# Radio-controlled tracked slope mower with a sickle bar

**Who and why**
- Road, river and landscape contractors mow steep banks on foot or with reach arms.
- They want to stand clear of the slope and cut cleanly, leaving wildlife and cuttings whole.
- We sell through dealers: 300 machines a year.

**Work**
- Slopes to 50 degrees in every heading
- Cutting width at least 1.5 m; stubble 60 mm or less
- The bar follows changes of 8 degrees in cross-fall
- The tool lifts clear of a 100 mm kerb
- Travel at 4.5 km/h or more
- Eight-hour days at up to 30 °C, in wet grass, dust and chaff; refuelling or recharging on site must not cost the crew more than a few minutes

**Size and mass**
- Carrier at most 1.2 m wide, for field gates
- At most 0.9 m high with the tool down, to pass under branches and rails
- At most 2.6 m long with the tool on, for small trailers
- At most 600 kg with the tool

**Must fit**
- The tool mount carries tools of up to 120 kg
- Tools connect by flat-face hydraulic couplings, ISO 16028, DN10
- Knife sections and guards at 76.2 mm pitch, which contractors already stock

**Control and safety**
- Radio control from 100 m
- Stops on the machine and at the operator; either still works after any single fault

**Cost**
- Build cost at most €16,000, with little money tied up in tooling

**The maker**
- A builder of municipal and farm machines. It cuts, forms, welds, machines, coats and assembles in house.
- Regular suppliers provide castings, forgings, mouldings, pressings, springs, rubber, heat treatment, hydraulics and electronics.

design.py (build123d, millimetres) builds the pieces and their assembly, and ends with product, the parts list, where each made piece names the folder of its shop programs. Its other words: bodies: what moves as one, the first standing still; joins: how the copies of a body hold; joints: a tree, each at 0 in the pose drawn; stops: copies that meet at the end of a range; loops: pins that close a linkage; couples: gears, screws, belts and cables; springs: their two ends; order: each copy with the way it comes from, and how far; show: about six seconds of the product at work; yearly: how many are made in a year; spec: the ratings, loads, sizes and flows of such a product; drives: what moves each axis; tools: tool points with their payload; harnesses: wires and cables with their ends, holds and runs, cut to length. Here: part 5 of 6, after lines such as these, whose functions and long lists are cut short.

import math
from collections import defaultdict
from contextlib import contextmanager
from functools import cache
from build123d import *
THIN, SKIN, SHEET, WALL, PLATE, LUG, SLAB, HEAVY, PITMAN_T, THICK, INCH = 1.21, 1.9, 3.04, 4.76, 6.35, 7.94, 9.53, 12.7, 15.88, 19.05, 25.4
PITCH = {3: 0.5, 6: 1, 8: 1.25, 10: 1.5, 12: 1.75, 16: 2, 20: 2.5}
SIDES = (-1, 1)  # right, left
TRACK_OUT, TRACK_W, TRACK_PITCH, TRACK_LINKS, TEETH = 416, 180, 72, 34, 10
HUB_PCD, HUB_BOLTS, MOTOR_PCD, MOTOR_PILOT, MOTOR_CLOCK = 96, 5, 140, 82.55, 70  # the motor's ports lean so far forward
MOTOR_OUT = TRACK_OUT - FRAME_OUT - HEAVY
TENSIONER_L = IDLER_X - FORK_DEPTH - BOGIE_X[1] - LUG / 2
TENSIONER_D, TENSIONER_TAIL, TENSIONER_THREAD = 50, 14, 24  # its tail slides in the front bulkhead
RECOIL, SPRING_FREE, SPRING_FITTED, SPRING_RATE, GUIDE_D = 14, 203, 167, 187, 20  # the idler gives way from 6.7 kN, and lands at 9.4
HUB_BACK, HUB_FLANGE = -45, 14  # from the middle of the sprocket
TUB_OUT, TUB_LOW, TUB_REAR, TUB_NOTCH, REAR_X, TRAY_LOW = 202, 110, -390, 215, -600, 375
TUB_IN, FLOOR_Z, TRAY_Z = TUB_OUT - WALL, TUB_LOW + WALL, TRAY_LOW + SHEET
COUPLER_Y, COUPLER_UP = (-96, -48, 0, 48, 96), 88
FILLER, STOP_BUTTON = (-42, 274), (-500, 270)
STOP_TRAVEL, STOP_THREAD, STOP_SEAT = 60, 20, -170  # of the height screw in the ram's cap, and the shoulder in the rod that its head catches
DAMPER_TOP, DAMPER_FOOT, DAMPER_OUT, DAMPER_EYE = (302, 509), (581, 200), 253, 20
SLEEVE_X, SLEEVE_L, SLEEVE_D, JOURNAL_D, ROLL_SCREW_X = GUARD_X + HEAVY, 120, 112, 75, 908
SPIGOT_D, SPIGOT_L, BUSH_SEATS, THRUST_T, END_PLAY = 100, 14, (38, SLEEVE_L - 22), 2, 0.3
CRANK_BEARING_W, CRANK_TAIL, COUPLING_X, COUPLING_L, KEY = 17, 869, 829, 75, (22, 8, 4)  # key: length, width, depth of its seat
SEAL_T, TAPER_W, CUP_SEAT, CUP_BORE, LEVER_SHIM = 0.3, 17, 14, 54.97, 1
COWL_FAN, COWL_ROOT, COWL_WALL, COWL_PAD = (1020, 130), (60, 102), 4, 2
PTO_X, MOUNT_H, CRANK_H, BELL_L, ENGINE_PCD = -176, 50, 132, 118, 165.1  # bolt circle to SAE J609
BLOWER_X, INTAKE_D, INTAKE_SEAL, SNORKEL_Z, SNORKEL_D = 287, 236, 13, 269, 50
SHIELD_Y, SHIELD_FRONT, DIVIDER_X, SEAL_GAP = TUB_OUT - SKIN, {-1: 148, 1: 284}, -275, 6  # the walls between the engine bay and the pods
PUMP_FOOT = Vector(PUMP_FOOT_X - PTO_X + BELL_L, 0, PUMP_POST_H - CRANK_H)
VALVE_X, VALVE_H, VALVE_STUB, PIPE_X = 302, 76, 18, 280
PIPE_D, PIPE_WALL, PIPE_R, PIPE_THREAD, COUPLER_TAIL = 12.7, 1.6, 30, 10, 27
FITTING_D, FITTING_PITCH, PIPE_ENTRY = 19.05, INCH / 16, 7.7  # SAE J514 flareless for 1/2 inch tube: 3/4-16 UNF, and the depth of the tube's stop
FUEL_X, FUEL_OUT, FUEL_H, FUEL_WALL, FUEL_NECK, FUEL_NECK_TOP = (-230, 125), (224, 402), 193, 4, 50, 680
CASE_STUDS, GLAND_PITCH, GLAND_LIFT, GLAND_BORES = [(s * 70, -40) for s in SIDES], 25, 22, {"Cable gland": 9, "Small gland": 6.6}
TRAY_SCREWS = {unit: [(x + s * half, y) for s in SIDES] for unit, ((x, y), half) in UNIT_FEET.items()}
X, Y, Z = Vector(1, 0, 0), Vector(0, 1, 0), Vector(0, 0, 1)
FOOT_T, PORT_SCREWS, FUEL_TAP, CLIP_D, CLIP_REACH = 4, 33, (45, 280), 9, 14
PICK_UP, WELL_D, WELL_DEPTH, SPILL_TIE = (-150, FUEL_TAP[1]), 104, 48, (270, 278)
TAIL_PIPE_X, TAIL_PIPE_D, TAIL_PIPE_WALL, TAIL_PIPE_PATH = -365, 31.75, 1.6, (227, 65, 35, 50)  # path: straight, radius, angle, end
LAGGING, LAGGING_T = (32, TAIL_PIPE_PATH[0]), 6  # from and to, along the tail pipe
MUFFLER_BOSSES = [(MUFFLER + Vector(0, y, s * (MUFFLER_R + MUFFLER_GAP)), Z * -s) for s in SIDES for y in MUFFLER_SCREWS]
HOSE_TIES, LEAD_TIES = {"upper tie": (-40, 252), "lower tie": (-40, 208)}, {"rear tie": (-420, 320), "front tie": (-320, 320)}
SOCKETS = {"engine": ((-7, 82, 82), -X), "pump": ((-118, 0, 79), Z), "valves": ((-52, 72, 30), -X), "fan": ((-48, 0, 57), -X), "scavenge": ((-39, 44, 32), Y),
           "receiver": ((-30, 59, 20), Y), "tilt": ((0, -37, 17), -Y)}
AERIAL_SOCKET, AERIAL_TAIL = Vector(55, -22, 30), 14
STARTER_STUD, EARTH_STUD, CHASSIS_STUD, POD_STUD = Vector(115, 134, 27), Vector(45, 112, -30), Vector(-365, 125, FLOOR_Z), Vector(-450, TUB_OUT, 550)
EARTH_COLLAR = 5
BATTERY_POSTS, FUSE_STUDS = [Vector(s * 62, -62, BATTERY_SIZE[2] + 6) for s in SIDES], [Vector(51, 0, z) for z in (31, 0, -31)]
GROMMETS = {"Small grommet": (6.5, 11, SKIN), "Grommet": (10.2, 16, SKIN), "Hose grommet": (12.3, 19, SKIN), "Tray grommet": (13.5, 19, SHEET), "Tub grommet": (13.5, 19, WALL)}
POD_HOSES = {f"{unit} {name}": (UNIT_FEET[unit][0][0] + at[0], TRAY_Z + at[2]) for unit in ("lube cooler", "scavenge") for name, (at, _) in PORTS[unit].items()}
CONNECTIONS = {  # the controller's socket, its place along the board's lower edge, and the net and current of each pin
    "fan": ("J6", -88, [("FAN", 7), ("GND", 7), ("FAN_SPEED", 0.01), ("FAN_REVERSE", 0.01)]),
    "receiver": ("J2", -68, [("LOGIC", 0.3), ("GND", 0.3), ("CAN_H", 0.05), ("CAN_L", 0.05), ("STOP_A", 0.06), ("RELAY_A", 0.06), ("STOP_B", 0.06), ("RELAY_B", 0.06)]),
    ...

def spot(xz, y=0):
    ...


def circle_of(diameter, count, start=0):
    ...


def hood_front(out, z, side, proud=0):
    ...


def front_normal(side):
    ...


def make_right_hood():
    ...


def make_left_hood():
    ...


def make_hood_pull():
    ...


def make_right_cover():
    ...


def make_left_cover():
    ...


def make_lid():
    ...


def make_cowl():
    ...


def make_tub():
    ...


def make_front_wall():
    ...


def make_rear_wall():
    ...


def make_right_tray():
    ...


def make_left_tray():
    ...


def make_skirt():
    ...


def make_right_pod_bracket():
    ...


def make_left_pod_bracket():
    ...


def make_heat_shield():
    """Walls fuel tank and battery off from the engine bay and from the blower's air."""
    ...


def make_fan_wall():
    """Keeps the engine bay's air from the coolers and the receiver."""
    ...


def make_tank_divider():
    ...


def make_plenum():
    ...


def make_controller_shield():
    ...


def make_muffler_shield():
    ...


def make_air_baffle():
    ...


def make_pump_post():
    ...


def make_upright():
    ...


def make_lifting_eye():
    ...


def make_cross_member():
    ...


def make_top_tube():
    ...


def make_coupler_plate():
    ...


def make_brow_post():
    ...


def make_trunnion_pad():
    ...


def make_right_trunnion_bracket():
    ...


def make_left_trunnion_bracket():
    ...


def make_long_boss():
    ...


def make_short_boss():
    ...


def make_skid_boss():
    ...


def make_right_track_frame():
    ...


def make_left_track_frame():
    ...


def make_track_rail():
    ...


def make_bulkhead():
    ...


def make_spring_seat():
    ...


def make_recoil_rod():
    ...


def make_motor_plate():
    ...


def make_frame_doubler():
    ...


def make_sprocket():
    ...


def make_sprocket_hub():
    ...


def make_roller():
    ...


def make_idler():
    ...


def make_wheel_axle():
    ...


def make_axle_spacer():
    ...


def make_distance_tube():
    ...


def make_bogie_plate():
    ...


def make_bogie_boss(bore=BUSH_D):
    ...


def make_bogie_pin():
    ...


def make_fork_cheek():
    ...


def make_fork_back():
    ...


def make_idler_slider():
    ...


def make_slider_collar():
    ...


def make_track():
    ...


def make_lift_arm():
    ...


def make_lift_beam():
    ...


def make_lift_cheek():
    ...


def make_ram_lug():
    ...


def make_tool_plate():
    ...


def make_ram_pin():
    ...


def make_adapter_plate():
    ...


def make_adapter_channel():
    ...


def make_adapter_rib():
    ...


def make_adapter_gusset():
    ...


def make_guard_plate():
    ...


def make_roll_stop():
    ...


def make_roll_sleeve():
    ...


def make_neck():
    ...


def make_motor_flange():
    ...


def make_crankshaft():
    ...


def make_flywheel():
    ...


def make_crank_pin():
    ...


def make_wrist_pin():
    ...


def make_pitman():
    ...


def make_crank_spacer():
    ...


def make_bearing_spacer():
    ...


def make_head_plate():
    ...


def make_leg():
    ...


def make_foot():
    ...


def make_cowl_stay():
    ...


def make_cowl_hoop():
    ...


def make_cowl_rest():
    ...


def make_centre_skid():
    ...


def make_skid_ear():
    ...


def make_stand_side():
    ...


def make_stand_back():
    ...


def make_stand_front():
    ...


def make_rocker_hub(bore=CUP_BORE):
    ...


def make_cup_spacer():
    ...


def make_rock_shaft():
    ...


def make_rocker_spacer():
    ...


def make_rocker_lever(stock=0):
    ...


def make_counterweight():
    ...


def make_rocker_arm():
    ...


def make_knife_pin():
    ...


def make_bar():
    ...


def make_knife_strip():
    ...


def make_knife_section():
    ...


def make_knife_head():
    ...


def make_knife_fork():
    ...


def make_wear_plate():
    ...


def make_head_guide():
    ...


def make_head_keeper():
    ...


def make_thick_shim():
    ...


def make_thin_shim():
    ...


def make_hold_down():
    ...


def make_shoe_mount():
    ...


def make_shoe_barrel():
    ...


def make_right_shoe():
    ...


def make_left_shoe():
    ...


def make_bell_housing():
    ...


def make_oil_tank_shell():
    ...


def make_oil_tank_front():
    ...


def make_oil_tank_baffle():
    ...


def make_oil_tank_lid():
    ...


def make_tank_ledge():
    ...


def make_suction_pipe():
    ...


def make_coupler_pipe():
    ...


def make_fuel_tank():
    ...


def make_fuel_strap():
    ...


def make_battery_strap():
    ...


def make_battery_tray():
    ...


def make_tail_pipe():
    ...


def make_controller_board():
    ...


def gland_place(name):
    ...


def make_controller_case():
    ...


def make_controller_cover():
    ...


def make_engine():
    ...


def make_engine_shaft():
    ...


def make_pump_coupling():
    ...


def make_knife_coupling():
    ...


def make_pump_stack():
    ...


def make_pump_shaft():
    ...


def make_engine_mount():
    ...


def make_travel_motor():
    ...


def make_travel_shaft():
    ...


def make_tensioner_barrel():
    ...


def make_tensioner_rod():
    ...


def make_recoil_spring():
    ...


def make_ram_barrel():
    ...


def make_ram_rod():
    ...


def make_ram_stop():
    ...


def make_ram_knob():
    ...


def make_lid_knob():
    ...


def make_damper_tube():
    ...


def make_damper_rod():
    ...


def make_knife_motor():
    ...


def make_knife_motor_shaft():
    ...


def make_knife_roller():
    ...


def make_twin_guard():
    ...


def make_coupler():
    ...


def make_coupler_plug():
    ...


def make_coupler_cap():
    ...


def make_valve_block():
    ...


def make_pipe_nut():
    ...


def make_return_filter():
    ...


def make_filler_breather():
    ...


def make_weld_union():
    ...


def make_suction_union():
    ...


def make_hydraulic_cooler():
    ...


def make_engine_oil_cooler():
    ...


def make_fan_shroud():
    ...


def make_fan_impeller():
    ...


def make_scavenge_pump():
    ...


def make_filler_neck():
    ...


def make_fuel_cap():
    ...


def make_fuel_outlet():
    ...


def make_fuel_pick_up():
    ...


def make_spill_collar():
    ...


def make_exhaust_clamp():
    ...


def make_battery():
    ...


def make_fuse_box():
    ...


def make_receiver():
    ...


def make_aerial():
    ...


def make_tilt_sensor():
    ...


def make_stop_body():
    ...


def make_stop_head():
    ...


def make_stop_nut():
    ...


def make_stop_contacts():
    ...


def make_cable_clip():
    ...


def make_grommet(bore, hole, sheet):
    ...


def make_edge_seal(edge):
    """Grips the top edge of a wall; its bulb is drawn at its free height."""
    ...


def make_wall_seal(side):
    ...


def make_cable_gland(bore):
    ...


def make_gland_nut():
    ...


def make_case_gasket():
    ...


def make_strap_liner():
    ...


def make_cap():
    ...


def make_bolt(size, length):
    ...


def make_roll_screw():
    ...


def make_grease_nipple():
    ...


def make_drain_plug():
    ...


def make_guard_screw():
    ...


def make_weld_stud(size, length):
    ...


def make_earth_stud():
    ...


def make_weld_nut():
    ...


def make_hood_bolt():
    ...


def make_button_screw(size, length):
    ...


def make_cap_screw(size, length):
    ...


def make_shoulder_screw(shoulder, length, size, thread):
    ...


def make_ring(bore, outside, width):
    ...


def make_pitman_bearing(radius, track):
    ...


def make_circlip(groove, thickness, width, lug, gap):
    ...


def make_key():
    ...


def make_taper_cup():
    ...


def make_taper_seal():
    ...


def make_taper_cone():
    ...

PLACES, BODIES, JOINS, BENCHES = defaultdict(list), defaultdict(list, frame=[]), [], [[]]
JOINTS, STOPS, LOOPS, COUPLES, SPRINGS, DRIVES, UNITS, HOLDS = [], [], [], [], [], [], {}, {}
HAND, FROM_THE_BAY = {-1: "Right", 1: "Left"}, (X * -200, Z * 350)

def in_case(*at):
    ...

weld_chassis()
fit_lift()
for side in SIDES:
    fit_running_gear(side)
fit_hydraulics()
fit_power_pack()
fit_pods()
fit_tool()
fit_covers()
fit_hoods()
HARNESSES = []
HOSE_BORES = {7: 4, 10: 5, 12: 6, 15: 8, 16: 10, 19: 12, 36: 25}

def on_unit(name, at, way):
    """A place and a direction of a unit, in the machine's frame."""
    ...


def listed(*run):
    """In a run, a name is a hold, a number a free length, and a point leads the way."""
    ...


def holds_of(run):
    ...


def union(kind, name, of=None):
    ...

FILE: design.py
def hose(name, d, length, start, end, *way, after="@battery strap", kind="hydraulic", cover=None):
    wall = math.copysign(TUB_IN - d / 2 - 0.3, start["at"][1])
    holds = {tie: {"tie": "Tub-1", "at": list(spot(place, wall)), "along": list(X)} for tie, place in HOSE_TIES.items() if tie in way}
    holds |= holds_of(way)
    run = listed("a", length, *way, "b")
    HARNESSES.append({"name": f"{name} hose", "after": after, "ends": {"a": start, "b": end}, "holds": holds, "runs": [{"via": run, "cover": cover} if cover else run],
                      "cables": [{"kind": f"{kind} hose DN{HOSE_BORES[d]} black", "d": d, "from": "a", "to": "b"}]})


for side in SIDES:
    for name, line, length in (("ahead", "a", 415), ("back", "b", 452)):  # in wide loops
        start = union("pump", f"{line} {side}")
        hose(f"{HAND[side]} {name}", 16, length, start, union("travel", line, f"travel {side}"), *[(x, start["at"][1], z) for x, z in ((-308, 355), (-279, 285), (-308, 214))])
    hose(f"{HAND[side]} brake", 10, 425, union("pump", f"brake {side}"), union("travel", "brake", f"travel {side}"), (-500, side * 125, 280), (-390, side * 125, 285), (-335, side * 126, 235))
    for line, x, z, length in (("top", 290, 550, 232), ("rod", 330, 520, 178)):
        hose(f"{HAND[side]} ram {line}", 10, length, union("valves", f"{line} {side}"), union("ram", line, f"{HAND[side].lower()} ram"), (x, side * 170, z))
hose("Suction", 36, 207, union("suction", "out"), union("pump", "suction"), "lower tie", 272, kind="oil suction")  # 39 L/min at 1.3 m/s, below the oil's level
hose("Case drain", 19, 380, union("pump", "leak"), union("leak", "in"), (-270, 120, 310), (-170, 180, 265), "upper tie", 235)
hose("Tool pressure", 16, 315, union("pump", "tool"), union("valves", "tool"), (-190, -165, 215), "lower tie", 430, (120, -187, 225), (230, -185, 300))

hose("Lift pressure", 12, 354, union("pump", "lift"), union("valves", "lift"), (-260, -120, 305), (-170, -178, 260), "upper tie", 370, (120, -189, 268), (205, -186, 320))
hose("Return", 16, 340, union("valves", "return"), union("cooler", "in"), (190, -105, 485), (185, -200, 522), after="Hydraulic cooler-1", cover="spiral")
hose("Filter", 16, 185, union("cooler", "out"), union("filter", "in"), (176, -230, 428), after="Hydraulic cooler-1", cover="spiral")
LUBE_HOSE = {"kind": "150 C engine oil"}
hose("Hot oil", 12, 162, union("engine", "oil out"), union("lube cooler", "in"), (-222, -125, 378), "lube cooler in grommet", 71, **LUBE_HOSE)
hose("Cool oil", 12, 71, union("lube cooler", "out"), union("engine", "oil in"), "lube cooler out grommet", 182, (-185, -155, 360), (-160, -142, 308), **LUBE_HOSE)
hose("Right head", 12, 370, union("engine", "head -1"), union("scavenge", "in -1"), (-170, -175, 335), (-240, -120, 335), (-310, -115, 392), "scavenge in -1 grommet", 110, **LUBE_HOSE)
hose("Left head", 12, 525, union("engine", "head 1"), union("scavenge", "in 1"), (-165, 150, 350), (-250, 70, 372), (-300, -40, 398), (-370, -120, 410), "scavenge in 1 grommet", 110, **LUBE_HOSE)
hose("Recovery", 12, 110, union("scavenge", "out"), union("engine", "oil back"), "scavenge out grommet", 325, (-335, -110, 395), (-270, -115, 358), (-185, -135, 352), **LUBE_HOSE)
SPILL = hood_front(*SPILL_TIE, 1) - front_normal(1) * (SKIN + SHEET + 6.3)  # it drains to the ground between tub and track
HOLDS["spill tie"] = {"tie": "Left pod bracket-1", "at": list(SPILL), "along": list(Z)}
hose("Spill", 12, 370, union("well", "drain"), {"by": "open", "at": [SPILL.X, SPILL.Y, TUB_LOW - 5], "out": list(Z)}, (150, FILLER[1], 590), "well grommet", 103, "spill tie", 173, kind="fuel")
hose("Pick-up", 7, 320, union("fuel", "in"), union("pick-up", "out"), (25, 280, 430), kind="limp fuel", after="Fuel pick-up-1")
hose("Fuel", 10, 49, union("fuel", "out"), union("engine", "fuel"), "fuel grommet", 138, kind="fuel")
TOOL_HOSE = {"after": "Coupler plug-3", "cover": "spiral", "kind": "tight-bend hydraulic"}  # compact braid, for a third of the SAE bend radius
hose("Knife pressure", 16, 495, union("plug", "out", "plug 0"), union("knife", "a"), (715, -15, 625), (795, -20, 545), **TOOL_HOSE)
hose("Knife return", 16, 495, union("plug", "out", "plug 48"), union("knife", "b"), (715, 30, 625), (795, 24, 545), **TOOL_HOSE)
hose("Knife drain", 15, 570, union("plug", "out", "plug 96"), union("knife", "drain"), (700, 120, 565), (790, 160, 490), (795, 130, 430), **TOOL_HOSE)


# ---------------------------------------------------------------- wiring

CORE_COLOURS = ["red", "black", "blue", "brown", "white", "yellow", "green", "grey", "violet"]


def on_board(name):
    return {"board": "Controller board-1", "ref": CONNECTIONS[name][0], "out": list(-Z), "fitted_in_place": True}


def in_gland(name):
    return {"by": UNITS[f"{name} gland"][0], "at": list(in_case(*gland_place(name)) - Z * 7), "along": list(-Z)}


def ring(name, at, axis, out):
    at, axis = on_unit(name, at, axis)
    return {"on": UNITS[name][0], "by": "ring M6", "at": list(at), "out": list(Vector(out).normalized()), "row": list(axis)}


def cable(name, section, d, ways, *run, end=None):
    """From the controller through its gland to a unit."""
    pins = CONNECTIONS[name][2]
    if not end:
        at, out = on_unit(name, *SOCKETS[name])
        end = {"on": UNITS[name][0], "by": f"Deutsch {ways}", "at": list(at), "out": list(out), "row": list(X if abs(out.Y) > 0.5 else Y), "keyed": "label"}
    holds = {"gland": in_gland(name)} | holds_of(run)
    cores = [[net, str(k), str(k), colour, amps] for k, ((net, amps), colour) in enumerate(zip(pins, CORE_COLOURS), 1)]
    HARNESSES.append({"name": f"{name.capitalize()} cable", "after": "@battery strap", "ends": {"board": on_board(name), name: end}, "holds": holds,
                      "runs": [listed("board", *run, name)],
                      "cables": [{"kind": f"{len(pins)}x{section} cable, 125 C", "d": d, "from": "board", "to": name, "cores": cores}]})


def battery_lead(name, net, colour, start, end, *way, cover=None):
    run = listed("a", *way, "b")
    HARNESSES.append({"name": name, "after": "@battery strap", "ends": {"a": start, "b": end}, "holds": holds_of(way), "runs": [{"via": run, "cover": cover} if cover else run],
                      "wires": [[net, "a.1", "b.1", f"16 mm2 {colour} flex", 20]]})


HOLDS.update({tie: {"tie": "Tub-1", "at": list(spot(place, TUB_OUT + 7)), "along": list(X)} for tie, place in LEAD_TIES.items()})
cable("fan", 1, CLIP_D - 0.4, 4, 81, "gland", 222, (-555, -80, 366), (-512, -150, 398), "fan grommet", 185, (-460, -240, 425), "fan clip", 137, "plenum grommet", 180)
cable("receiver", "0.5 screened twisted-pair", 8.4, 8, 63, "gland", 235, (-560, -70, 355), (-550, -150, 390), "receiver grommet", 29)
cable("scavenge", 0.75, 6.2, 2, 79, "gland", 265, (-548, -15, 370), (-530, -100, 385), "scavenge grommet", 170, (-480, -245, 392))
cable("pump", 0.75, 8.2, 6, 60, "gland", 305, (-540, 22, 365), (-495, 15, 420), (-450, 10, 460))
cable("engine", 0.75, 8.2, 6, 60, "gland", 437, (-545, 56, 365), (-480, 85, 400), (-350, 88, 395))
cable("valves", 0.75, CLIP_D - 0.4, 8, 60, "gland", 265, (-550, 130, 325), (-500, 180, 290), "clip 1", 141, "clip 2", 141, "clip 3", 141, "clip 4", 150, "valves grommet", 245, (160, 165, 335), (160, 105, 400))
cable("tilt", 0.5, 5.8, 4, 65, "gland", 140, (-562, 125, 376), "tilt grommet", 48)
cable("stop", 0.5, 5.8, 4, 65, "gland", 130, (-552, 135, 378), "stop grommet", 275, (-530, 226, 440), (-515, 216, 540),
      end={"on": "Stop contacts-1", "by": "screw", "at": list(on_unit("stop", (0, -19, -39), -Y)[0]), "out": list(-Y), "row": list(X),
           "pins": {str(k): list(on_unit("stop", (u, v, -39), Y)[0]) for k, (u, v) in enumerate([(-5, -19), (-5, 19), (5, -19), (5, 19)], 1)}})
battery_lead("Battery lead", "BATTERY", "red", ring("battery", BATTERY_POSTS[0], Z, (-3, 2, 0)), ring("fuses", FUSE_STUDS[0], X, Y), 135, (-525, 300, 520), cover="red sleeve")
battery_lead("Starter lead", "STARTER", "red", ring("fuses", FUSE_STUDS[2], X, (0, 1, -3)), ring("engine", STARTER_STUD, Z, -X),  # outside the tub, away from the exhaust
             67, "starter grommet", 167, (-500, 240, 322), "rear tie", 101, "front tie", 205, (-200, 248, 316), "engine grommet", 130, cover="conduit 10")
battery_lead("Earth lead", "GND", "black", ring("battery", BATTERY_POSTS[1], Z, (-2, -1, 0)), ring("pod", Z * EARTH_COLLAR, Z, (3, 0, -1)), 118)
battery_lead("Chassis lead", "GND", "black", ring("engine", EARTH_STUD, Y, (-1, 0, -2)), ring("chassis", Z * (EARTH_COLLAR + 1), Z, X), 290, (-245, 112, 160))
HARNESSES.append({"name": "Supply leads", "after": "@battery strap",  # one round jacket through gland and wall
                  "ends": {"board": on_board("supply"), "fork": {"by": "strip", "at": [-512, 240, 465], "along": list(Z)},
                           "fuse": ring("fuses", FUSE_STUDS[1], X, Y), "minus": ring("pod", Z * (EARTH_COLLAR + 1.5), Z, (-1, 0, -1))},
                  "holds": {"gland": in_gland("supply")} | holds_of(["supply grommet"]),
                  "runs": [["board", 78, "gland", 290, [-560, 125, 368], [-520, 150, 385], "supply grommet", 96, "fork"], ["fork", 105, [-520, 285, 492], "fuse"], ["fork", 115, "minus"]],
                  "cables": [{"kind": "2xAWG12 round jacketed cable, 125 C", "d": 8.6, "from": "board", "to": "fork", "cores": [["+12V", "1", "1", "red", 17], ["GND", "2", "2", "black", 17]]}],
                  "wires": [["+12V", "fork.1", "fuse.1", "AWG12 red", 17], ["GND", "fork.2", "minus.1", "AWG12 black", 17]]})
HARNESSES.append({"name": "Aerial lead", "after": "@right cover",
                  "ends": {name: {"on": UNITS[name][0], "by": "SMA", "at": list(on_unit(name, at, out)[0]), "out": list(out)}
                           for name, at, out in (("receiver", AERIAL_SOCKET, X), ("aerial", Z * -AERIAL_TAIL, -Z))},
                  "runs": [["receiver", 260, [-405, -280, 470], "aerial"]],
                  "cables": [{"kind": "RG316 coax", "d": 2.5, "from": "receiver", "to": "aerial"}]})


# ---------------------------------------------------------------- parts list

def made(folder, material, finish, **more):
    return {"folder": folder, "material": material, "finish": finish, **more}


def bought(what, material, finish, grams, **more):
    return {"bought": what, "material": material, "finish": finish, "grams": grams, **more}


def standard(what, **more):
    return {"bought": what, **more}


def thread(size, start, way, length, male=False, pitch=None):
    return {"male": male, "d": size, "pitch": pitch or PITCH[size], "from": list(Vector(start)), "to": list(Vector(start) + way * length)}


S235, S355, DC01, C45, ALLOY, WEAR = "mild steel S235", "structural steel S355", "steel DC01", "steel C45", "alloy steel 42CrMo4", "wear steel 450 HB"
ORANGE, GREY, BLACK, ZINC, BRIGHT = "#f07800 paint", "#4b4e55 paint", "#1b1b1e paint", "zinc steel", "bright steel"
ENGINE = "air-cooled V-twin petrol engine 627 cc, 17 kW at 3600 rpm, 12 V starter, 20 A alternator, electronic governor, pull start and muffler"
PUMPS = "hydraulic pump stack: two 9 cc variable piston pumps with 12 V proportional control, charge pump and brake valve, gear pumps of 6 and 2 cc, swept elbows"
TRAVEL_MOTOR = "orbital hydraulic wheel motor 200 cc, 437 Nm at 160 bar, taper roller bearings, spring-applied brake"
KNIFE_MOTOR = "orbital hydraulic motor 25 cc, 45 Nm at 140 bar, SAE A flange, 25 mm shaft, with relief and anti-cavitation manifold"
RAM = "hydraulic cylinder 40/20 x 80, trunnion mount, sealed self-locking stroke adjuster of 60 mm, 180 bar"
DAMPER, TENSIONER = "telescopic oil damper 48 x 95, 16 mm eyes", "grease cylinder track tensioner 32 x 50 with check valve"
FAN, COUPLER = "reversing fan 225 mm with brushless motor, 12 V 84 W", "flat-face hydraulic quick coupling DN10, bulkhead 3/4-16 UNF, SAE J514 size 8"
STOP = "emergency stop button 22 mm, 40 mm head, twist release, 2 NC"
EDGE_SEAL = "push-on edge seal with steel clip and sponge bulb, 7 x 11, for 2 mm sheet"
WHEEL_BEARING, PITMAN_BEARING = "sealed ball bearing 6205-2RS, 25 x 52 x 15", "sealed ball bearing 6204-2RS C3, 20 x 47 x 14"
CRANK_BEARING, TAPER_BEARING = "sealed ball bearing 6207-2RS, 35 x 72 x 17", "taper roller bearing 32006, 30 x 55 x 17"

PIECES = {
    "Right hood": made("right_hood", DC01, ORANGE),
    "Left hood": made("left_hood", DC01, ORANGE),
    "Right cover": made("right_cover", DC01, GREY),
    "Left cover": made("left_cover", DC01, GREY),
    "Lid": made("lid", DC01, GREY),
    "Cowl": made("cowl", "HDPE", "#44454b plastic"),
    "Tub": made("tub", S235, ORANGE),
    "Front wall": made("front_wall", S235, ORANGE),
    "Skirt": made("skirt", S235, ORANGE),
    "Rear wall": made("rear_wall", S235, BLACK),
    "Right tray": made("right_tray", S235, BLACK),
    "Left tray": made("left_tray", S235, BLACK),
    "Right pod bracket": made("right_pod_bracket", S235, BLACK),
    "Left pod bracket": made("left_pod_bracket", S235, BLACK),
    "Heat shield": made("heat_shield", S235, BLACK),
    "Fan wall": made("fan_wall", S235, BLACK),
    "Tank divider": made("tank_divider", S235, BLACK),
    "Plenum": made("plenum", DC01, BLACK),
    "Controller shield": made("controller_shield", DC01, ZINC),
    "Muffler shield": made("muffler_shield", "stainless steel 304", "stainless steel"),
    "Air baffle": made("air_baffle", DC01, BLACK),
    "Upright": made("upright", S355, BLACK),
    "Lifting eye": made("lifting_eye", S355, BLACK),
    "Bulkhead": made("bulkhead", S355, BLACK),
    "Spring seat": made("spring_seat", S355, BLACK),
    "Lift cheek": made("lift_cheek", S355, BLACK),
    "Cross member": made("cross_member", S355, BLACK),
    "Top tube": made("top_tube", S235, BLACK),
    "Coupler plate": made("coupler_plate", S355, GREY),
    "Brow post": made("brow_post", S355, BLACK),
    "Trunnion pad": made("trunnion_pad", S355, BLACK),
    "Pump post": made("pump_post", S355, BLACK),
    "Right trunnion bracket": made("right_trunnion_bracket", S355, ZINC),
    "Left trunnion bracket": made("left_trunnion_bracket", S355, ZINC),
    "Long boss": made("long_boss", S355, BLACK),
    "Short boss": made("short_boss", S355, BLACK),
    "Right track frame": made("right_track_frame", S235, BLACK),
    "Left track frame": made("left_track_frame", S235, BLACK),
    "Track rail": made("track_rail", S355, ORANGE),
    "Motor plate": made("motor_plate", S355, BLACK),
    "Frame doubler": made("frame_doubler", S355, BLACK),
    "Fork back": made("fork_back", S355, BLACK),
    "Adapter plate": made("adapter_plate", S355, BLACK),
    "Sprocket": made("sprocket", WEAR, BLACK),
    "Sprocket hub": made("sprocket_hub", C45, "blackened steel"),
    "Roller": made("roller", C45, BLACK),
    "Idler": made("idler", "ductile iron", BLACK),
    "Wheel axle": made("wheel_axle", C45, BRIGHT),
    "Axle spacer": made("axle_spacer", C45, ZINC),
    "Crank spacer": made("crank_spacer", C45, ZINC),
    "Idler slider": made("idler_slider", C45, ZINC),
    "Slider collar": made("slider_collar", C45, ZINC),
    "Recoil rod": made("recoil_rod", C45, ZINC),
    "Bearing spacer": made("bearing_spacer", S355, BRIGHT),
    "Distance tube": made("distance_tube", S355, BRIGHT),
    "Bogie plate": made("bogie_plate", S355, BLACK),
    "Bogie boss": made("bogie_boss", S355, BLACK),
    "Bogie pin": made("bogie_pin", ALLOY, BRIGHT),
    "Ram pin": made("ram_pin", ALLOY, ZINC),
    "Fork cheek": made("fork_cheek", S355, BLACK),
    "Lift arm": made("lift_arm", S355, BLACK),
    "Ram lug": made("ram_lug", S355, BLACK),
    "Lift beam": made("lift_beam", S355, BLACK),
    "Tool plate": made("tool_plate", S235, BLACK),
    "Adapter channel": made("adapter_channel", S235, BLACK),
    "Guard plate": made("guard_plate", S355, BLACK),
    "Roll stop": made("roll_stop", S355, BLACK),
    "Adapter rib": made("adapter_rib", S355, BLACK),
    "Adapter gusset": made("adapter_gusset", S355, BLACK),
    "Roll sleeve": made("roll_sleeve", S355, BLACK),
    "Neck": made("neck", C45, BLACK),
    "Motor flange": made("motor_flange", S355, BLACK),
    "Crankshaft": made("crankshaft", ALLOY, BRIGHT),
    "Flywheel": made("flywheel", C45, "blackened steel"),
    "Crank pin": made("crank_pin", ALLOY, BRIGHT),
    "Wrist pin": made("wrist_pin", ALLOY, BRIGHT),
    "Pitman": made("pitman", S355, "blackened steel"),
    "Head plate": made("head_plate", S355, BLACK),
    "Leg": made("leg", S355, BLACK),
    "Foot": made("foot", S355, BLACK),
    "Cowl stay": made("cowl_stay", S355, ZINC),
    "Cowl hoop": made("cowl_hoop", S235, BLACK),
    "Cowl rest": made("cowl_rest", S235, BLACK),
    "Centre skid": made("centre_skid", S235, BLACK),
    "Skid ear": made("skid_ear", S235, BLACK),
    "Skid boss": made("skid_boss", S355, BLACK),
    "Rocker hub": made("rocker_hub", S355, BLACK),
    "Cup spacer": made("cup_spacer", S355, BRIGHT),
    "Stand side": made("stand_side", S355, BLACK),
    "Stand back": made("stand_back", S355, BLACK),
    "Stand front": made("stand_front", S355, BLACK),
    "Rock shaft": made("rock_shaft", ALLOY, BRIGHT),
    "Rocker spacer": made("rocker_spacer", C45, BRIGHT),
    "Rocker lever": made("rocker_lever", S355, "blackened steel"),
    "Counterweight": made("counterweight", S235, "blackened steel"),
    "Knife pin": made("knife_pin", ALLOY, BRIGHT),
    "Rocker arm": made("rocker_arm", S355, "blackened steel"),
    "Bar": made("bar", WEAR, "#6a6064 paint"),
    "Knife strip": made("knife_strip", C45, "blackened steel"),
    "Knife section": made("knife_section", C45, BRIGHT),
    "Knife head": made("knife_head", WEAR, ZINC),
    "Shoe mount": made("shoe_mount", S355, ZINC),
    "Knife fork": made("knife_fork", WEAR, ZINC),
    "Wear plate": made("wear_plate", WEAR, "blackened steel"),
    "Head guide": made("head_guide", WEAR, "blackened steel"),
    "Head keeper": made("head_keeper", WEAR, ZINC),
    "Hold down": made("hold_down", C45, ZINC),
    "Thick shim": made("thick_shim", "stainless steel 304", "stainless steel"),
    "Thin shim": made("thin_shim", "stainless steel 304", "stainless steel"),
    "Right shoe": made("right_shoe", S355, ZINC),
    "Left shoe": made("left_shoe", S355, ZINC),
    "Shoe barrel": made("shoe_barrel", S355, ZINC),
    "Bell housing": made("bell_housing", "aluminium 6061-T6", "aluminium"),
    "Oil tank shell": made("oil_tank_shell", DC01, BLACK),
    "Oil tank front": made("oil_tank_front", DC01, BLACK),
    "Oil tank baffle": made("oil_tank_baffle", DC01, BRIGHT),
    "Oil tank lid": made("oil_tank_lid", S235, BLACK),
    "Tank ledge": made("tank_ledge", S355, BLACK),
    "Suction pipe": made("suction_pipe", S235, BLACK),
    "Coupler pipe": made("coupler_pipe", S235, ZINC),
    "Fuel tank": made("fuel_tank", "HDPE", "#e4e0d2 plastic"),
    "Fuel strap": made("fuel_strap", DC01, ZINC),
    "Battery strap": made("battery_strap", DC01, ZINC),
    "Battery tray": made("battery_tray", DC01, ZINC),
    "Controller case": made("controller_case", DC01, ZINC),
    "Controller cover": made("controller_cover", DC01, ZINC),
    "Tail pipe": made("tail_pipe", "stainless steel 304", "stainless steel"),
    "Controller board": made("controller_board", "FR4", "green"),
    "Track": bought("rubber track belt 180 x 72 x 34, steel cord and cores, high lugs", "rubber NR", "#2e2d31 rubber", 21000),
    "Engine": bought(ENGINE, "aluminium", "#35363a paint", 40000, threads=[thread(10, (0, *p), X, 21) for p in circle_of(ENGINE_PCD, 4, 45)] + [thread(6, *boss, 12) for boss in MUFFLER_BOSSES]),
    "Engine shaft": bought(ENGINE, "steel", BRIGHT, 1000),
    "Engine mount": bought("anti-vibration mount 50 x 50 M10, stud and tapped hole", "steel and rubber", "black", 200, threads=[thread(10, (0, 0, 0), Z, 13), thread(10, (0, 0, MOUNT_H), Z, 28, True)]),
    "Pump stack": bought(PUMPS, "cast iron", "#8a8d90 paint", 16000, threads=[thread(10, PUMP_FOOT, Z, 31)]),
    "Pump shaft": bought(PUMPS, "steel", BRIGHT, 300),
    "Pump coupling": bought("jaw coupling size 28, 65 x 90, keyed bores 25.4 and 15.88 with set screws", "aluminium", "aluminium", 640),
    "Travel motor": bought(TRAVEL_MOTOR, "cast iron", BLACK, 11900, threads=[thread(12, (*p, 0), -Z, 16) for p in circle_of(MOTOR_PCD, 4, 45)]),
    "Travel shaft": bought(TRAVEL_MOTOR, "steel", BRIGHT, 1650, threads=[thread(12, (0, 0, TRACK_OUT + HUB_BACK - MOTOR_OUT + 53), -Z, 28)]),
    "Tensioner barrel": bought(TENSIONER, "steel", BLACK, 1390, threads=[thread(16, (0, 0, -TENSIONER_TAIL), Z, TENSIONER_THREAD)]),
    "Tensioner rod": bought(TENSIONER, "steel", "chrome", 400, threads=[thread(12, (0, 0, TENSIONER_L), -Z, 24)]),
    "Recoil spring": bought(f"compression die spring ISO 10243 extra heavy (yellow), 50 x 25, free length {SPRING_FREE}, {SPRING_RATE} N/mm", "spring steel", BLACK, 1250),
    "Ram barrel": bought(RAM, "steel", "#5c5d63 paint", 2300, threads=[thread(16, (0, 0, 60), -Z, STOP_THREAD)]),
    "Ram rod": bought(RAM, "steel", "chrome", 800),
    "Ram stop": bought(RAM, "steel", ZINC, 600, threads=[thread(16, (0, 0, 60), -Z, STOP_THREAD + STOP_TRAVEL, True), thread(10, (0, 0, 146), Z, 14, True)]),
    "Ram knob": bought("star knob 48, tapped M10, DIN 6336", "PA6", "black plastic", 40, threads=[thread(10, (0, 0, 146), Z, 16)]),
    "Damper tube": bought(DAMPER, "steel", "#5c5d63 paint", 1000),
    "Damper rod": bought(DAMPER, "steel", "#2a3045 paint", 700),
    "Knife motor": bought(KNIFE_MOTOR, "steel and aluminium", ZINC, 6500),
    "Knife motor shaft": bought(KNIFE_MOTOR, "steel", BRIGHT, 330),
    "Knife coupling": bought("keyed steel sleeve coupling, bore 25, 40 x 75, 200 Nm", "steel", "blackened steel", 430),
    "Knife roller": bought("sealed yoke track roller NATR15-PP, 15 x 35 x 19", "bearing steel 100Cr6", BRIGHT, 100),
    "Twin guard": bought("forged twin sickle guard, 76.2 pitch, hardened serrated ledgers", "steel", "#7a7070 paint", 620),
    "Coupler": bought(COUPLER, "steel", ZINC, 330, threads=[thread(FITTING_D, (0, 0, 0), -Z, COUPLER_TAIL, True, FITTING_PITCH)]),
    "Coupler plug": bought(COUPLER, "steel", ZINC, 260),
    "Coupler cap": bought(COUPLER, "aluminium", "aluminium", 20),
    "Pipe nut": bought("flareless union nut 3/4-16 UNF with cutting ring for 1/2 inch tube, SAE J514", "steel", ZINC, 32, threads=[thread(FITTING_D, (0, 0, 0), Z, PIPE_THREAD, pitch=FITTING_PITCH)]),
    "Valve block": bought("hydraulic manifold with five 12 V 14 W solenoid valves, relief and holding valves, a 2.3 L/min flow regulator for the lift and oil temperature sensor", "aluminium", "aluminium", 5200,
                          threads=[thread(FITTING_D, (PIPE_X - VALVE_X, y, VALVE_H), Z, VALVE_STUB, True, FITTING_PITCH) for y in COUPLER_Y]),
    "Return filter": bought("tank-top return filter 25 micron, 40 L/min, with gasket", "aluminium", "black", 600),
    "Filler breather": bought("oil filler on a 130 riser, with 0.35 bar pressurising breather, dipstick and gasket", "steel", ZINC, 420),
    "Hydraulic cooler": bought("hydraulic oil cooler 400 x 190 x 45", "aluminium", "black", 4400),
    "Engine oil cooler": bought("lubricating oil cooler 140 x 160 x 35", "aluminium", "black", 1100),
    "Fan shroud": bought(FAN, "PA6", "black plastic", 1100),
    "Fan impeller": bought(FAN, "PA6", "black plastic", 220),
    "Scavenge pump": bought("engine oil recovery gear pump 12 V 36 W", "aluminium", "aluminium", 1200),
    "Filler neck": bought("spin-weld filler neck 50 x 109", "HDPE", "black plastic", 70, threads=[thread(FUEL_NECK, (0, 0, FUEL_NECK_TOP - TRAY_Z - FUEL_H), -Z, 26, True, 4)]),
    "Fuel cap": bought("vented fuel cap with rollover valve", "HDPE", "black plastic", 70, threads=[thread(FUEL_NECK, (0, 0, 0), -Z, 20, pitch=4)]),
    "Fuel outlet": bought("spin-weld fuel outlet elbow, barbed on both sides", "HDPE", "black plastic", 8),
    "Fuel pick-up": bought("weighted fuel pick-up with sintered filter", "brass", "brass", 45),
    "Spill collar": bought("filler neck spill bowl 48.5 x 104 x 48 with drain spigot", "rubber NBR", "black rubber", 85),
    "Exhaust clamp": bought("butt-joint exhaust band clamp 32 x 60", "stainless steel 304", "stainless steel", 120),
    "Pipe lagging": bought("woven exhaust insulating sleeve 32 x 195, 6 thick, 750 C, with stainless binding wire", "glass fibre", "#b9b6ae plastic", 90),
    "Battery": bought("AGM starter battery 12 V 26 Ah, M6 terminals", "ABS", "black plastic", 8500),
    "Fuse box": bought("battery isolator 12 V 200 A with sealed fuses of 125 A and 20 A and three M6 studs", "PA6", "black plastic", 320),
    "Receiver": bought("radio receiver 2.4 GHz, 150 m, CAN, two stop relays, SMA aerial socket, 12 V 3 W, IP67", "PA6", "#d9b310 plastic", 420),
    "Aerial": bought("low-profile 2.4 GHz vehicle aerial, IP67, M16 x 1.5 stud with SMA socket", "ASA", "black plastic", 45, threads=[thread(16, (0, 0, 0), -Z, AERIAL_TAIL, True, 1.5)]),
    "Tilt sensor": bought("two-axis inclinometer 60 degrees, 5 V, IP67", "PA6", "black plastic", 70),
    "Stop body": bought(STOP, "PA6", "black plastic", 14, threads=[thread(22, (0, 0, -13), Z, 12.5, True, 1.5)]),
    "Stop head": bought(STOP, "PA6", "red plastic", 14),
    "Stop nut": bought(STOP, "PA6", "grey plastic", 4, threads=[thread(22, (0, 0, -8), Z, 6, pitch=1.5)]),
    "Stop contacts": bought(STOP, "PA6", "grey plastic", 28),
    "Cable clip": bought("rubber-lined P-clip 9 x 12", "steel", ZINC, 6),
    "Cable gland": bought("cable gland M16 x 1.5, 7 to 10, IP68", "PA6", "black plastic", 7, threads=[thread(16, (0, 0, 0), -Z, 8, True, 1.5)]),
    "Small gland": bought("cable gland M16 x 1.5, 4 to 7, IP68", "PA6", "black plastic", 7, threads=[thread(16, (0, 0, 0), -Z, 8, True, 1.5)]),
    "Gland nut": bought("cable gland lock nut M16 x 1.5", "brass", "nickel", 3, threads=[thread(16, (0, 0, 0), Z, 3, pitch=1.5)]),
    "Grommet": bought("rubber grommet 10 x 16 x 2", "rubber NBR", "black rubber", 2),
    "Small grommet": bought("rubber grommet 6 x 11 x 2", "rubber NBR", "black rubber", 1),
    "Hose grommet": bought("rubber grommet 12 x 19 x 2", "rubber NBR", "black rubber", 3),
    "Tray grommet": bought("rubber grommet 13 x 19 x 3", "rubber NBR", "black rubber", 3),
    "Tub grommet": bought("rubber grommet 13 x 19 x 5", "rubber NBR", "black rubber", 3),
    "Cap": bought("ribbed tube end plug for bores of 25.5 to 27", "LDPE", "#e2500f plastic", 2),
    "Hood pull": bought("snap-in finger pull 28", "PA6", "black plastic", 22),
    "Lid knob": bought("star knob 32, M6x12 stud, DIN 6336", "PA6", "black plastic", 15, threads=[thread(6, (0, 0, 0), -Z, 12, True)]),
    "Wheel bearing outer": bought(WHEEL_BEARING, "bearing steel 100Cr6", BRIGHT, 86),
    "Wheel bearing inner": bought(WHEEL_BEARING, "bearing steel 100Cr6", BRIGHT, 44),
    "Crank bearing outer": bought(CRANK_BEARING, "bearing steel 100Cr6", BRIGHT, 195),
    "Crank bearing inner": bought(CRANK_BEARING, "bearing steel 100Cr6", BRIGHT, 95),
    "Pitman bearing outer": bought(PITMAN_BEARING, "bearing steel 100Cr6", BRIGHT, 72),
    "Pitman bearing inner": bought(PITMAN_BEARING, "bearing steel 100Cr6", BRIGHT, 36),
    "Taper cup": bought(TAPER_BEARING, "bearing steel 100Cr6", BRIGHT, 56),
    "Taper cone": bought(TAPER_BEARING, "bearing steel 100Cr6", BRIGHT, 114),
    "Taper seal": bought("sheet-steel sealing ring for bearing 32006 X, outer lip", "steel", ZINC, 5),
    "Pivot bush": bought("wrapped composite bush 20 x 23 x 15", "bronze and PTFE on steel", "tin-plated steel", 11),
    "Roll bush": bought("wrapped bronze bush 75 x 80 x 20 with grease pockets", "phosphor bronze", "bronze", 100),
    "Thrust washer": bought("bronze thrust washer 75 x 100 x 2", "phosphor bronze", "bronze", 60),
    "Pivot screw": bought("shoulder screw 20 x 16, M16 x 36", "steel", ZINC, 170, threads=[thread(16, (0, 0, 0), -Z, 36, True)]),
    "Damper screw": bought("shoulder screw ISO 7379 16 x 20, M12", "steel", ZINC, 82, threads=[thread(12, (0, 0, 0), -Z, 18, True)]),
    "Hood bolt": bought("hexagon flange bolt M6 x 12, wide flange", "steel", ZINC, 8, threads=[thread(6, (0, 0, 0), -Z, 12, True)]),
    "Circlip 15": bought("shaft circlip DIN 471 15 x 1, groove 14.3 x 1.1", "spring steel", "blackened steel", 0.7),
    "Circlip 20": bought("shaft circlip DIN 471 20 x 1.2, groove 19 x 1.3", "spring steel", "blackened steel", 1.3),
    "Circlip 35": bought("shaft circlip DIN 471 35 x 1.5, groove 33 x 1.6", "spring steel", "blackened steel", 4),
    "Key": bought("parallel key DIN6885 A 8 x 7 x 22, steel C45", "steel C45", BRIGHT, 9),
    "Spring pin": bought("heavy spring pin ISO 8752 8 x 22", "spring steel", "blackened steel", 5),
    "Hub washer": bought("large washer ISO 7094 M12", "steel", ZINC, 43),
    "Lever shim": bought("shim ring DIN 988 30 x 42 x 1", "steel", BRIGHT, 5),
    "Cowl washer": bought("wide washer 8.4 x 24 x 2", "steel", ZINC, 6),
    "Cowl pad": bought("self-adhesive rubber washer 8 x 24 x 2", "rubber EPDM", "black rubber", 1),
    "Bolt M6x12": standard("ISO4017 M6x12"),
    "Bolt M8x16": standard("ISO4017 M8x16"),
    "Bolt M10x16": standard("ISO4017 M10x16"),
    "Bolt M10x25": standard("ISO4017 M10x25"),
    "Bolt M10x35": standard("ISO4017 M10x35"),
    "Bolt M10x40": standard("ISO4017 M10x40"),
    "Bolt M10x45": standard("ISO4017 M10x45"),
    "Bolt M10x55": standard("ISO4017 M10x55"),
    "Bolt M10x90": standard("ISO4017 M10x90"),
    "Bolt M12x25": standard("ISO4017 M12x25"),
    "Bolt M12x35": standard("ISO4017 M12x35"),
    "Cap screw M3x8": standard("ISO4762 M3x8"),
    "Cap screw M8x25": standard("ISO4762 M8x25"),
    "Cap screw M10x30": standard("ISO4762 M10x30"),
    "Cap screw M12x35": standard("ISO4762 M12x35"),
    "Screw M6x12": standard("ISO7380 M6x12", finish="black zinc steel"),
    "Edge screw": standard("ISO7380 M6x12", finish=ZINC),
    "Screw M8x20": standard("ISO7380 M8x20"),
    "Guard screw": standard("ISO10642 M10x35"),
    "Roll screw": bought("hexagon screw plug M16 x 16 with sealing patch", "steel", ZINC, 60, threads=[thread(16, (0, 0, 0), -Z, 16, True)]),
    "Grease nipple": bought("grease nipple DIN 71412 A M6", "steel", ZINC, 3, threads=[thread(6, (0, 0, 0), -Z, 5.5, True)]),
    "Drain plug": bought("magnetic drain plug M12 x 1.75 with captive NBR ring", "steel", ZINC, 34, threads=[thread(12, (0, 0, 0), -Z, 16, True)]),
    "Weld union": bought("weld-on elbow union DN12", "mild steel S235", BLACK, 110),
    "Suction union": bought("weld-on hose union DN25", "mild steel S235", BLACK, 75),
    "Weld nut": bought("hexagon weld nut DIN 929 M8, unplated", "mild steel S235", BLACK, 6, threads=[thread(8, (0, 0, -0.8), Z, 6.5)]),
    "Stud M6": bought("weld stud M6 x 16, ISO 13918 PT, steel 4.8, copper plated", "mild steel S235", "copper plated steel", 3, threads=[thread(6, (0, 0, 2), Z, 14, True)]),
    "Earth stud": bought("weld-on earthing stud M6 x 16 with a collar of 22", "mild steel S235", "copper plated steel", 18, threads=[thread(6, (0, 0, EARTH_COLLAR + 2), Z, 14, True)]),
    "Stud M8": bought("weld stud M8 x 20, ISO 13918 PT, steel 4.8, copper plated", "mild steel S235", "copper plated steel", 7, threads=[thread(8, (0, 0, 2), Z, 18, True)]),
    "Strap liner": bought("self-adhesive foam strip 100 x 25 x 6, closed-cell CR", "foam", "black rubber", 4),
    "Case gasket": bought("self-adhesive foam gasket strip 10 x 5, closed-cell EPDM", "foam", "black rubber", 6),
    "Intake seal": bought("self-adhesive foam ring 236 x 266 x 13, closed-cell EPDM", "foam", "black rubber", 18),
    "Snorkel seal": bought("self-adhesive foam ring 48 x 90 x 13, closed-cell EPDM", "foam", "black rubber", 5),
    "Right wall seal": bought(f"{EDGE_SEAL}, 725 long", "rubber EPDM", "black rubber", 65),
    "Left wall seal": bought(f"{EDGE_SEAL}, 850 long", "rubber EPDM", "black rubber", 75),
    "Cross seal": bought(f"{EDGE_SEAL}, 390 long", "rubber EPDM", "black rubber", 35),
    "Nut M6": standard("ISO7040 M6"),
    "Nut M8": standard("ISO7040 M8"),
    "Nut M10": standard("ISO7040 M10"),
    "Nut M12": standard("ISO7040 M12"),
    "Nut M16": standard("ISO7040 M16"),
    "Washer M16": standard("ISO7089 M16"),
    "Bulkhead nut": bought("bulkhead lock nut 3/4-16 UNF, SAE J514", "steel", ZINC, 18, threads=[thread(FITTING_D, (0, 0, 0), Z, 8, pitch=FITTING_PITCH)]),
    "Clinch nut": standard("CLINCH M6"),
    "Standoff": standard("STANDOFF M3x12"),
    "Rivet": bought("solid rivet DIN 660 5x12, set flush in a countersink", "steel C10C", BRIGHT, 2.6, set=True),
}


def copies(name, piece):
    return [place * piece for place in PLACES[name]]


if __name__ == "__main__":
    assembly = Compound(children=[
        *copies("Right hood", make_right_hood()),  # Right hood
        *copies("Left hood", make_left_hood()),  # Left hood
        *copies("Right cover", make_right_cover()),  # Right cover
        *copies("Left cover", make_left_cover()),  # Left cover
        *copies("Lid", make_lid()),  # Lid
        *copies("Cowl", make_cowl()),  # Cowl
        *copies("Tub", make_tub()),  # Tub
        *copies("Front wall", make_front_wall()),  # Front wall
        *copies("Skirt", make_skirt()),  # Skirt
        *copies("Rear wall", make_rear_wall()),  # Rear wall
        *copies("Right tray", make_right_tray()),  # Right tray
        *copies("Left tray", make_left_tray()),  # Left tray
        *copies("Right pod bracket", make_right_pod_bracket()),  # Right pod bracket
        *copies("Left pod bracket", make_left_pod_bracket()),  # Left pod bracket
        *copies("Heat shield", make_heat_shield()),  # Heat shield
        *copies("Fan wall", make_fan_wall()),  # Fan wall
        *copies("Tank divider", make_tank_divider()),  # Tank divider
        *copies("Plenum", make_plenum()),  # Plenum
        *copies("Controller shield", make_controller_shield()),  # Controller shield
        *copies("Muffler shield", make_muffler_shield()),  # Muffler shield
        *copies("Air baffle", make_air_baffle()),  # Air baffle
        *copies("Upright", make_upright()),  # Upright
        *copies("Lifting eye", make_lifting_eye()),  # Lifting eye
        *copies("Bulkhead", make_bulkhead()),  # Bulkhead
        *copies("Spring seat", make_spring_seat()),  # Spring seat
        *copies("Lift cheek", make_lift_cheek()),  # Lift cheek
        *copies("Cross member", make_cross_member()),  # Cross member
        *copies("Top tube", make_top_tube()),  # Top tube
        *copies("Coupler plate", make_coupler_plate()),  # Coupler plate
        *copies("Brow post", make_brow_post()),  # Brow post
        *copies("Trunnion pad", make_trunnion_pad()),  # Trunnion pad
        *copies("Pump post", make_pump_post()),  # Pump post
        *copies("Right trunnion bracket", make_right_trunnion_bracket()),  # Right trunnion bracket
        *copies("Left trunnion bracket", make_left_trunnion_bracket()),  # Left trunnion bracket
        *copies("Long boss", make_long_boss()),  # Long boss
        *copies("Short boss", make_short_boss()),  # Short boss
        *copies("Right track frame", make_right_track_frame()),  # Right track frame
        *copies("Left track frame", make_left_track_frame()),  # Left track frame
        *copies("Track rail", make_track_rail()),  # Track rail
        *copies("Motor plate", make_motor_plate()),  # Motor plate
        *copies("Frame doubler", make_frame_doubler()),  # Frame doubler
        *copies("Fork back", make_fork_back()),  # Fork back
        *copies("Adapter plate", make_adapter_plate()),  # Adapter plate
        *copies("Sprocket", make_sprocket()),  # Sprocket
        *copies("Sprocket hub", make_sprocket_hub()),  # Sprocket hub
        *copies("Roller", make_roller()),  # Roller
        *copies("Idler", make_idler()),  # Idler
        *copies("Wheel axle", make_wheel_axle()),  # Wheel axle
        *copies("Axle spacer", make_axle_spacer()),  # Axle spacer
        *copies("Crank spacer", make_crank_spacer()),  # Crank spacer
        *copies("Idler slider", make_idler_slider()),  # Idler slider
        *copies("Slider collar", make_slider_collar()),  # Slider collar
        *copies("Recoil rod", make_recoil_rod()),  # Recoil rod
        *copies("Bearing spacer", make_bearing_spacer()),  # Bearing spacer
        *copies("Distance tube", make_distance_tube()),  # Distance tube
        *copies("Bogie plate", make_bogie_plate()),  # Bogie plate
        *copies("Bogie boss", make_bogie_boss()),  # Bogie boss
        *copies("Bogie pin", make_bogie_pin()),  # Bogie pin
        *copies("Ram pin", make_ram_pin()),  # Ram pin
        *copies("Fork cheek", make_fork_cheek()),  # Fork cheek
        *copies("Lift arm", make_lift_arm()),  # Lift arm
        *copies("Ram lug", make_ram_lug()),  # Ram lug
        *copies("Lift beam", make_lift_beam()),  # Lift beam
        *copies("Tool plate", make_tool_plate()),  # Tool plate
        *copies("Adapter channel", make_adapter_channel()),  # Adapter channel
        *copies("Guard plate", make_guard_plate()),  # Guard plate

        *copies("Roll stop", make_roll_stop()),  # Roll stop
        *copies("Adapter rib", make_adapter_rib()),  # Adapter rib
        *copies("Adapter gusset", make_adapter_gusset()),  # Adapter gusset
        *copies("Roll sleeve", make_roll_sleeve()),  # Roll sleeve
        *copies("Neck", make_neck()),  # Neck
        *copies("Motor flange", make_motor_flange()),  # Motor flange
        *copies("Crankshaft", make_crankshaft()),  # Crankshaft
        *copies("Flywheel", make_flywheel()),  # Flywheel
        *copies("Crank pin", make_crank_pin()),  # Crank pin
        *copies("Wrist pin", make_wrist_pin()),  # Wrist pin
        *copies("Pitman", make_pitman()),  # Pitman
        *copies("Head plate", make_head_plate()),  # Head plate
        *copies("Leg", make_leg()),  # Leg
        *copies("Foot", make_foot()),  # Foot
        *copies("Cowl stay", make_cowl_stay()),  # Cowl stay
        *copies("Cowl hoop", make_cowl_hoop()),  # Cowl hoop
        *copies("Cowl rest", make_cowl_rest()),  # Cowl rest
        *copies("Centre skid", make_centre_skid()),  # Centre skid
        *copies("Skid ear", make_skid_ear()),  # Skid ear
        *copies("Skid boss", make_skid_boss()),  # Skid boss
        *copies("Rocker hub", make_rocker_hub()),  # Rocker hub
        *copies("Cup spacer", make_cup_spacer()),  # Cup spacer
        *copies("Stand side", make_stand_side()),  # Stand side
        *copies("Stand back", make_stand_back()),  # Stand back
        *copies("Stand front", make_stand_front()),  # Stand front
        *copies("Rock shaft", make_rock_shaft()),  # Rock shaft
        *copies("Rocker spacer", make_rocker_spacer()),  # Rocker spacer
        *copies("Rocker lever", make_rocker_lever()),  # Rocker lever
        *copies("Counterweight", make_counterweight()),  # Counterweight
        *copies("Knife pin", make_knife_pin()),  # Knife pin
        *copies("Rocker arm", make_rocker_arm()),  # Rocker arm
        *copies("Bar", make_bar()),  # Bar
        *copies("Knife strip", make_knife_strip()),  # Knife strip
        *copies("Knife section", make_knife_section()),  # Knife section
        *copies("Knife head", make_knife_head()),  # Knife head
        *copies("Shoe mount", make_shoe_mount()),  # Shoe mount
        *copies("Knife fork", make_knife_fork()),  # Knife fork
        *copies("Wear plate", make_wear_plate()),  # Wear plate
        *copies("Head guide", make_head_guide()),  # Head guide
        *copies("Head keeper", make_head_keeper()),  # Head keeper
        *copies("Hold down", make_hold_down()),  # Hold down
        *copies("Thick shim", make_thick_shim()),  # Thick shim
        *copies("Thin shim", make_thin_shim()),  # Thin shim
        *copies("Right shoe", make_right_shoe()),  # Right shoe
        *copies("Left shoe", make_left_shoe()),  # Left shoe
        *copies("Shoe barrel", make_shoe_barrel()),  # Shoe barrel
        *copies("Bell housing", make_bell_housing()),  # Bell housing
        *copies("Oil tank shell", make_oil_tank_shell()),  # Oil tank shell
        *copies("Oil tank front", make_oil_tank_front()),  # Oil tank front
        *copies("Oil tank baffle", make_oil_tank_baffle()),  # Oil tank baffle
        *copies("Oil tank lid", make_oil_tank_lid()),  # Oil tank lid
        *copies("Tank ledge", make_tank_ledge()),  # Tank ledge
        *copies("Suction pipe", make_suction_pipe()),  # Suction pipe
        *copies("Coupler pipe", make_coupler_pipe()),  # Coupler pipe
        *copies("Fuel tank", make_fuel_tank()),  # Fuel tank
        *copies("Fuel strap", make_fuel_strap()),  # Fuel strap
        *copies("Battery strap", make_battery_strap()),  # Battery strap
        *copies("Battery tray", make_battery_tray()),  # Battery tray
        *copies("Controller case", make_controller_case()),  # Controller case
        *copies("Controller cover", make_controller_cover()),  # Controller cover
        *copies("Tail pipe", make_tail_pipe()),  # Tail pipe
        *copies("Controller board", make_controller_board()),  # Controller board
        *copies("Track", make_track()),  # Track
        *copies("Engine", make_engine()),  # Engine
        *copies("Engine shaft", make_engine_shaft()),  # Engine shaft
        *copies("Engine mount", make_engine_mount()),  # Engine mount
        *copies("Pump stack", make_pump_stack()),  # Pump stack
        *copies("Pump shaft", make_pump_shaft()),  # Pump shaft
        *copies("Pump coupling", make_pump_coupling()),  # Pump coupling
        *copies("Travel motor", make_travel_motor()),  # Travel motor
        *copies("Travel shaft", make_travel_shaft()),  # Travel shaft
        *copies("Tensioner barrel", make_tensioner_barrel()),  # Tensioner barrel
        *copies("Tensioner rod", make_tensioner_rod()),  # Tensioner rod
        *copies("Recoil spring", make_recoil_spring()),  # Recoil spring
        *copies("Ram barrel", make_ram_barrel()),  # Ram barrel
        *copies("Ram rod", make_ram_rod()),  # Ram rod
        *copies("Ram stop", make_ram_stop()),  # Ram stop
        *copies("Ram knob", make_ram_knob()),  # Ram knob
        *copies("Damper tube", make_damper_tube()),  # Damper tube
        *copies("Damper rod", make_damper_rod()),  # Damper rod
        *copies("Knife motor", make_knife_motor()),  # Knife motor
        *copies("Knife motor shaft", make_knife_motor_shaft()),  # Knife motor shaft
        *copies("Knife coupling", make_knife_coupling()),  # Knife coupling
        *copies("Knife roller", make_knife_roller()),  # Knife roller
        *copies("Twin guard", make_twin_guard()),  # Twin guard
        *copies("Coupler", make_coupler()),  # Coupler
        *copies("Coupler plug", make_coupler_plug()),  # Coupler plug
        *copies("Coupler cap", make_coupler_cap()),  # Coupler cap
        *copies("Pipe nut", make_pipe_nut()),  # Pipe nut
        *copies("Valve block", make_valve_block()),  # Valve block
        *copies("Return filter", make_return_filter()),  # Return filter
        *copies("Filler breather", make_filler_breather()),  # Filler breather
        *copies("Hydraulic cooler", make_hydraulic_cooler()),  # Hydraulic cooler
        *copies("Engine oil cooler", make_engine_oil_cooler()),  # Engine oil cooler
        *copies("Fan shroud", make_fan_shroud()),  # Fan shroud
        *copies("Fan impeller", make_fan_impeller()),  # Fan impeller
        *copies("Scavenge pump", make_scavenge_pump()),  # Scavenge pump
        *copies("Filler neck", make_filler_neck()),  # Filler neck
        *copies("Fuel cap", make_fuel_cap()),  # Fuel cap
        *copies("Fuel outlet", make_fuel_outlet()),  # Fuel outlet
        *copies("Fuel pick-up", make_fuel_pick_up()),  # Fuel pick-up
        *copies("Spill collar", make_spill_collar()),  # Spill collar
        *copies("Exhaust clamp", make_exhaust_clamp()),  # Exhaust clamp
        *copies("Pipe lagging", make_ring(TAIL_PIPE_D, TAIL_PIPE_D + 2 * LAGGING_T, LAGGING[1] - LAGGING[0])),  # Pipe lagging
        *copies("Battery", make_battery()),  # Battery
        *copies("Fuse box", make_fuse_box()),  # Fuse box
        *copies("Receiver", make_receiver()),  # Receiver
        *copies("Aerial", make_aerial()),  # Aerial
        *copies("Tilt sensor", make_tilt_sensor()),  # Tilt sensor
        *copies("Stop body", make_stop_body()),  # Stop body
        *copies("Stop head", make_stop_head()),  # Stop head
        *copies("Stop nut", make_stop_nut()),  # Stop nut
        *copies("Stop contacts", make_stop_contacts()),  # Stop contacts
        *copies("Cable clip", make_cable_clip()),  # Cable clip
        *copies("Cable gland", make_cable_gland(GLAND_BORES["Cable gland"])),  # Cable gland
        *copies("Small gland", make_cable_gland(GLAND_BORES["Small gland"])),  # Small gland
        *copies("Gland nut", make_gland_nut()),  # Gland nut
        *copies("Grommet", make_grommet(*GROMMETS["Grommet"])),  # Grommet
        *copies("Small grommet", make_grommet(*GROMMETS["Small grommet"])),  # Small grommet
        *copies("Hose grommet", make_grommet(*GROMMETS["Hose grommet"])),  # Hose grommet
        *copies("Tray grommet", make_grommet(*GROMMETS["Tray grommet"])),  # Tray grommet
        *copies("Tub grommet", make_grommet(*GROMMETS["Tub grommet"])),  # Tub grommet
        *copies("Cap", make_cap()),  # Cap
        *copies("Hood pull", make_hood_pull()),  # Hood pull
        *copies("Lid knob", make_lid_knob()),  # Lid knob
        *copies("Wheel bearing outer", make_ring(34, 52, 15)),  # Wheel bearing outer
        *copies("Wheel bearing inner", make_ring(25, 33.9, 15)),  # Wheel bearing inner
        *copies("Crank bearing outer", make_ring(47, 72, CRANK_BEARING_W)),  # Crank bearing outer
        *copies("Crank bearing inner", make_ring(35, 46.9, CRANK_BEARING_W)),  # Crank bearing inner
        *copies("Pitman bearing outer", make_pitman_bearing(23.5, 14.4)),  # Pitman bearing outer
        *copies("Pitman bearing inner", make_pitman_bearing(10, 14.35)),  # Pitman bearing inner
        *copies("Taper cup", make_taper_cup()),  # Taper cup
        *copies("Taper cone", make_taper_cone()),  # Taper cone
        *copies("Taper seal", make_taper_seal()),  # Taper seal
        *copies("Pivot bush", make_ring(20, 23, 15)),  # Pivot bush
        *copies("Roll bush", make_ring(JOURNAL_D, 80, 20)),  # Roll bush
        *copies("Thrust washer", make_ring(JOURNAL_D + 0.2, SPIGOT_D, THRUST_T)),  # Thrust washer
        *copies("Pivot screw", make_shoulder_screw(20, 16, 16, 36)),  # Pivot screw
        *copies("Damper screw", make_shoulder_screw(16, DAMPER_EYE, 12, 18)),  # Damper screw
        *copies("Hood bolt", make_hood_bolt()),  # Hood bolt
        *copies("Circlip 15", make_circlip(14.3, 1, 2.2, 3.6, 3)),  # Circlip 15
        *copies("Circlip 20", make_circlip(19, 1.2, 2.6, 4, 3.6)),  # Circlip 20
        *copies("Circlip 35", make_circlip(33, 1.5, 3.9, 5.6, 4.6)),  # Circlip 35
        *copies("Key", make_key()),  # Key
        *copies("Spring pin", make_ring(5, 8.02, 22)),  # Spring pin
        *copies("Hub washer", make_ring(13.5, 44, 4)),  # Hub washer
        *copies("Lever shim", make_ring(30.1, 42, LEVER_SHIM)),  # Lever shim
        *copies("Cowl washer", make_ring(8.4, 24, 2)),  # Cowl washer
        *copies("Cowl pad", make_ring(8, 24, COWL_PAD)),  # Cowl pad
        *copies("Bolt M6x12", make_bolt(6, 12)),  # Bolt M6x12
        *copies("Bolt M8x16", make_bolt(8, 16)),  # Bolt M8x16
        *copies("Bolt M10x16", make_bolt(10, 16)),  # Bolt M10x16
        *copies("Bolt M10x25", make_bolt(10, 25)),  # Bolt M10x25
        *copies("Bolt M10x35", make_bolt(10, 35)),  # Bolt M10x35
        *copies("Bolt M10x40", make_bolt(10, 40)),  # Bolt M10x40
        *copies("Bolt M10x45", make_bolt(10, 45)),  # Bolt M10x45
        *copies("Bolt M10x55", make_bolt(10, 55)),  # Bolt M10x55
        *copies("Bolt M10x90", make_bolt(10, 90)),  # Bolt M10x90
        *copies("Bolt M12x25", make_bolt(12, 25)),  # Bolt M12x25
        *copies("Bolt M12x35", make_bolt(12, 35)),  # Bolt M12x35
        *copies("Cap screw M3x8", make_cap_screw(3, 8)),  # Cap screw M3x8
        *copies("Cap screw M8x25", make_cap_screw(8, 25)),  # Cap screw M8x25
        *copies("Cap screw M10x30", make_cap_screw(10, 30)),  # Cap screw M10x30
        *copies("Cap screw M12x35", make_cap_screw(12, 35)),  # Cap screw M12x35
        *copies("Screw M6x12", make_button_screw(6, 12)),  # Screw M6x12
        *copies("Edge screw", make_button_screw(6, 12)),  # Edge screw
        *copies("Screw M8x20", make_button_screw(8, 20)),  # Screw M8x20
        *copies("Guard screw", make_guard_screw()),  # Guard screw
        *copies("Roll screw", make_roll_screw()),  # Roll screw
        *copies("Grease nipple", make_grease_nipple()),  # Grease nipple
        *copies("Drain plug", make_drain_plug()),  # Drain plug
        *copies("Weld union", make_weld_union()),  # Weld union
        *copies("Suction union", make_suction_union()),  # Suction union
        *copies("Weld nut", make_weld_nut()),  # Weld nut
        *copies("Stud M6", make_weld_stud(6, 16)),  # Stud M6
        *copies("Earth stud", make_earth_stud()),  # Earth stud
        *copies("Stud M8", make_weld_stud(8, 20)),  # Stud M8
        *copies("Strap liner", make_strap_liner()),  # Strap liner
        *copies("Case gasket", make_case_gasket()),  # Case gasket
        *copies("Intake seal", make_ring(INTAKE_D, INTAKE_D + 30, INTAKE_SEAL)),  # Intake seal
        *copies("Snorkel seal", make_ring(SNORKEL_D - 2, SNORKEL_D + 40, INTAKE_SEAL)),  # Snorkel seal
        *copies("Right wall seal", make_wall_seal(-1)),  # Right wall seal
        *copies("Left wall seal", make_wall_seal(1)),  # Left wall seal
        *copies("Cross seal", make_edge_seal([(s * (SHIELD_Y - 5), 0) for s in SIDES])),  # Cross seal
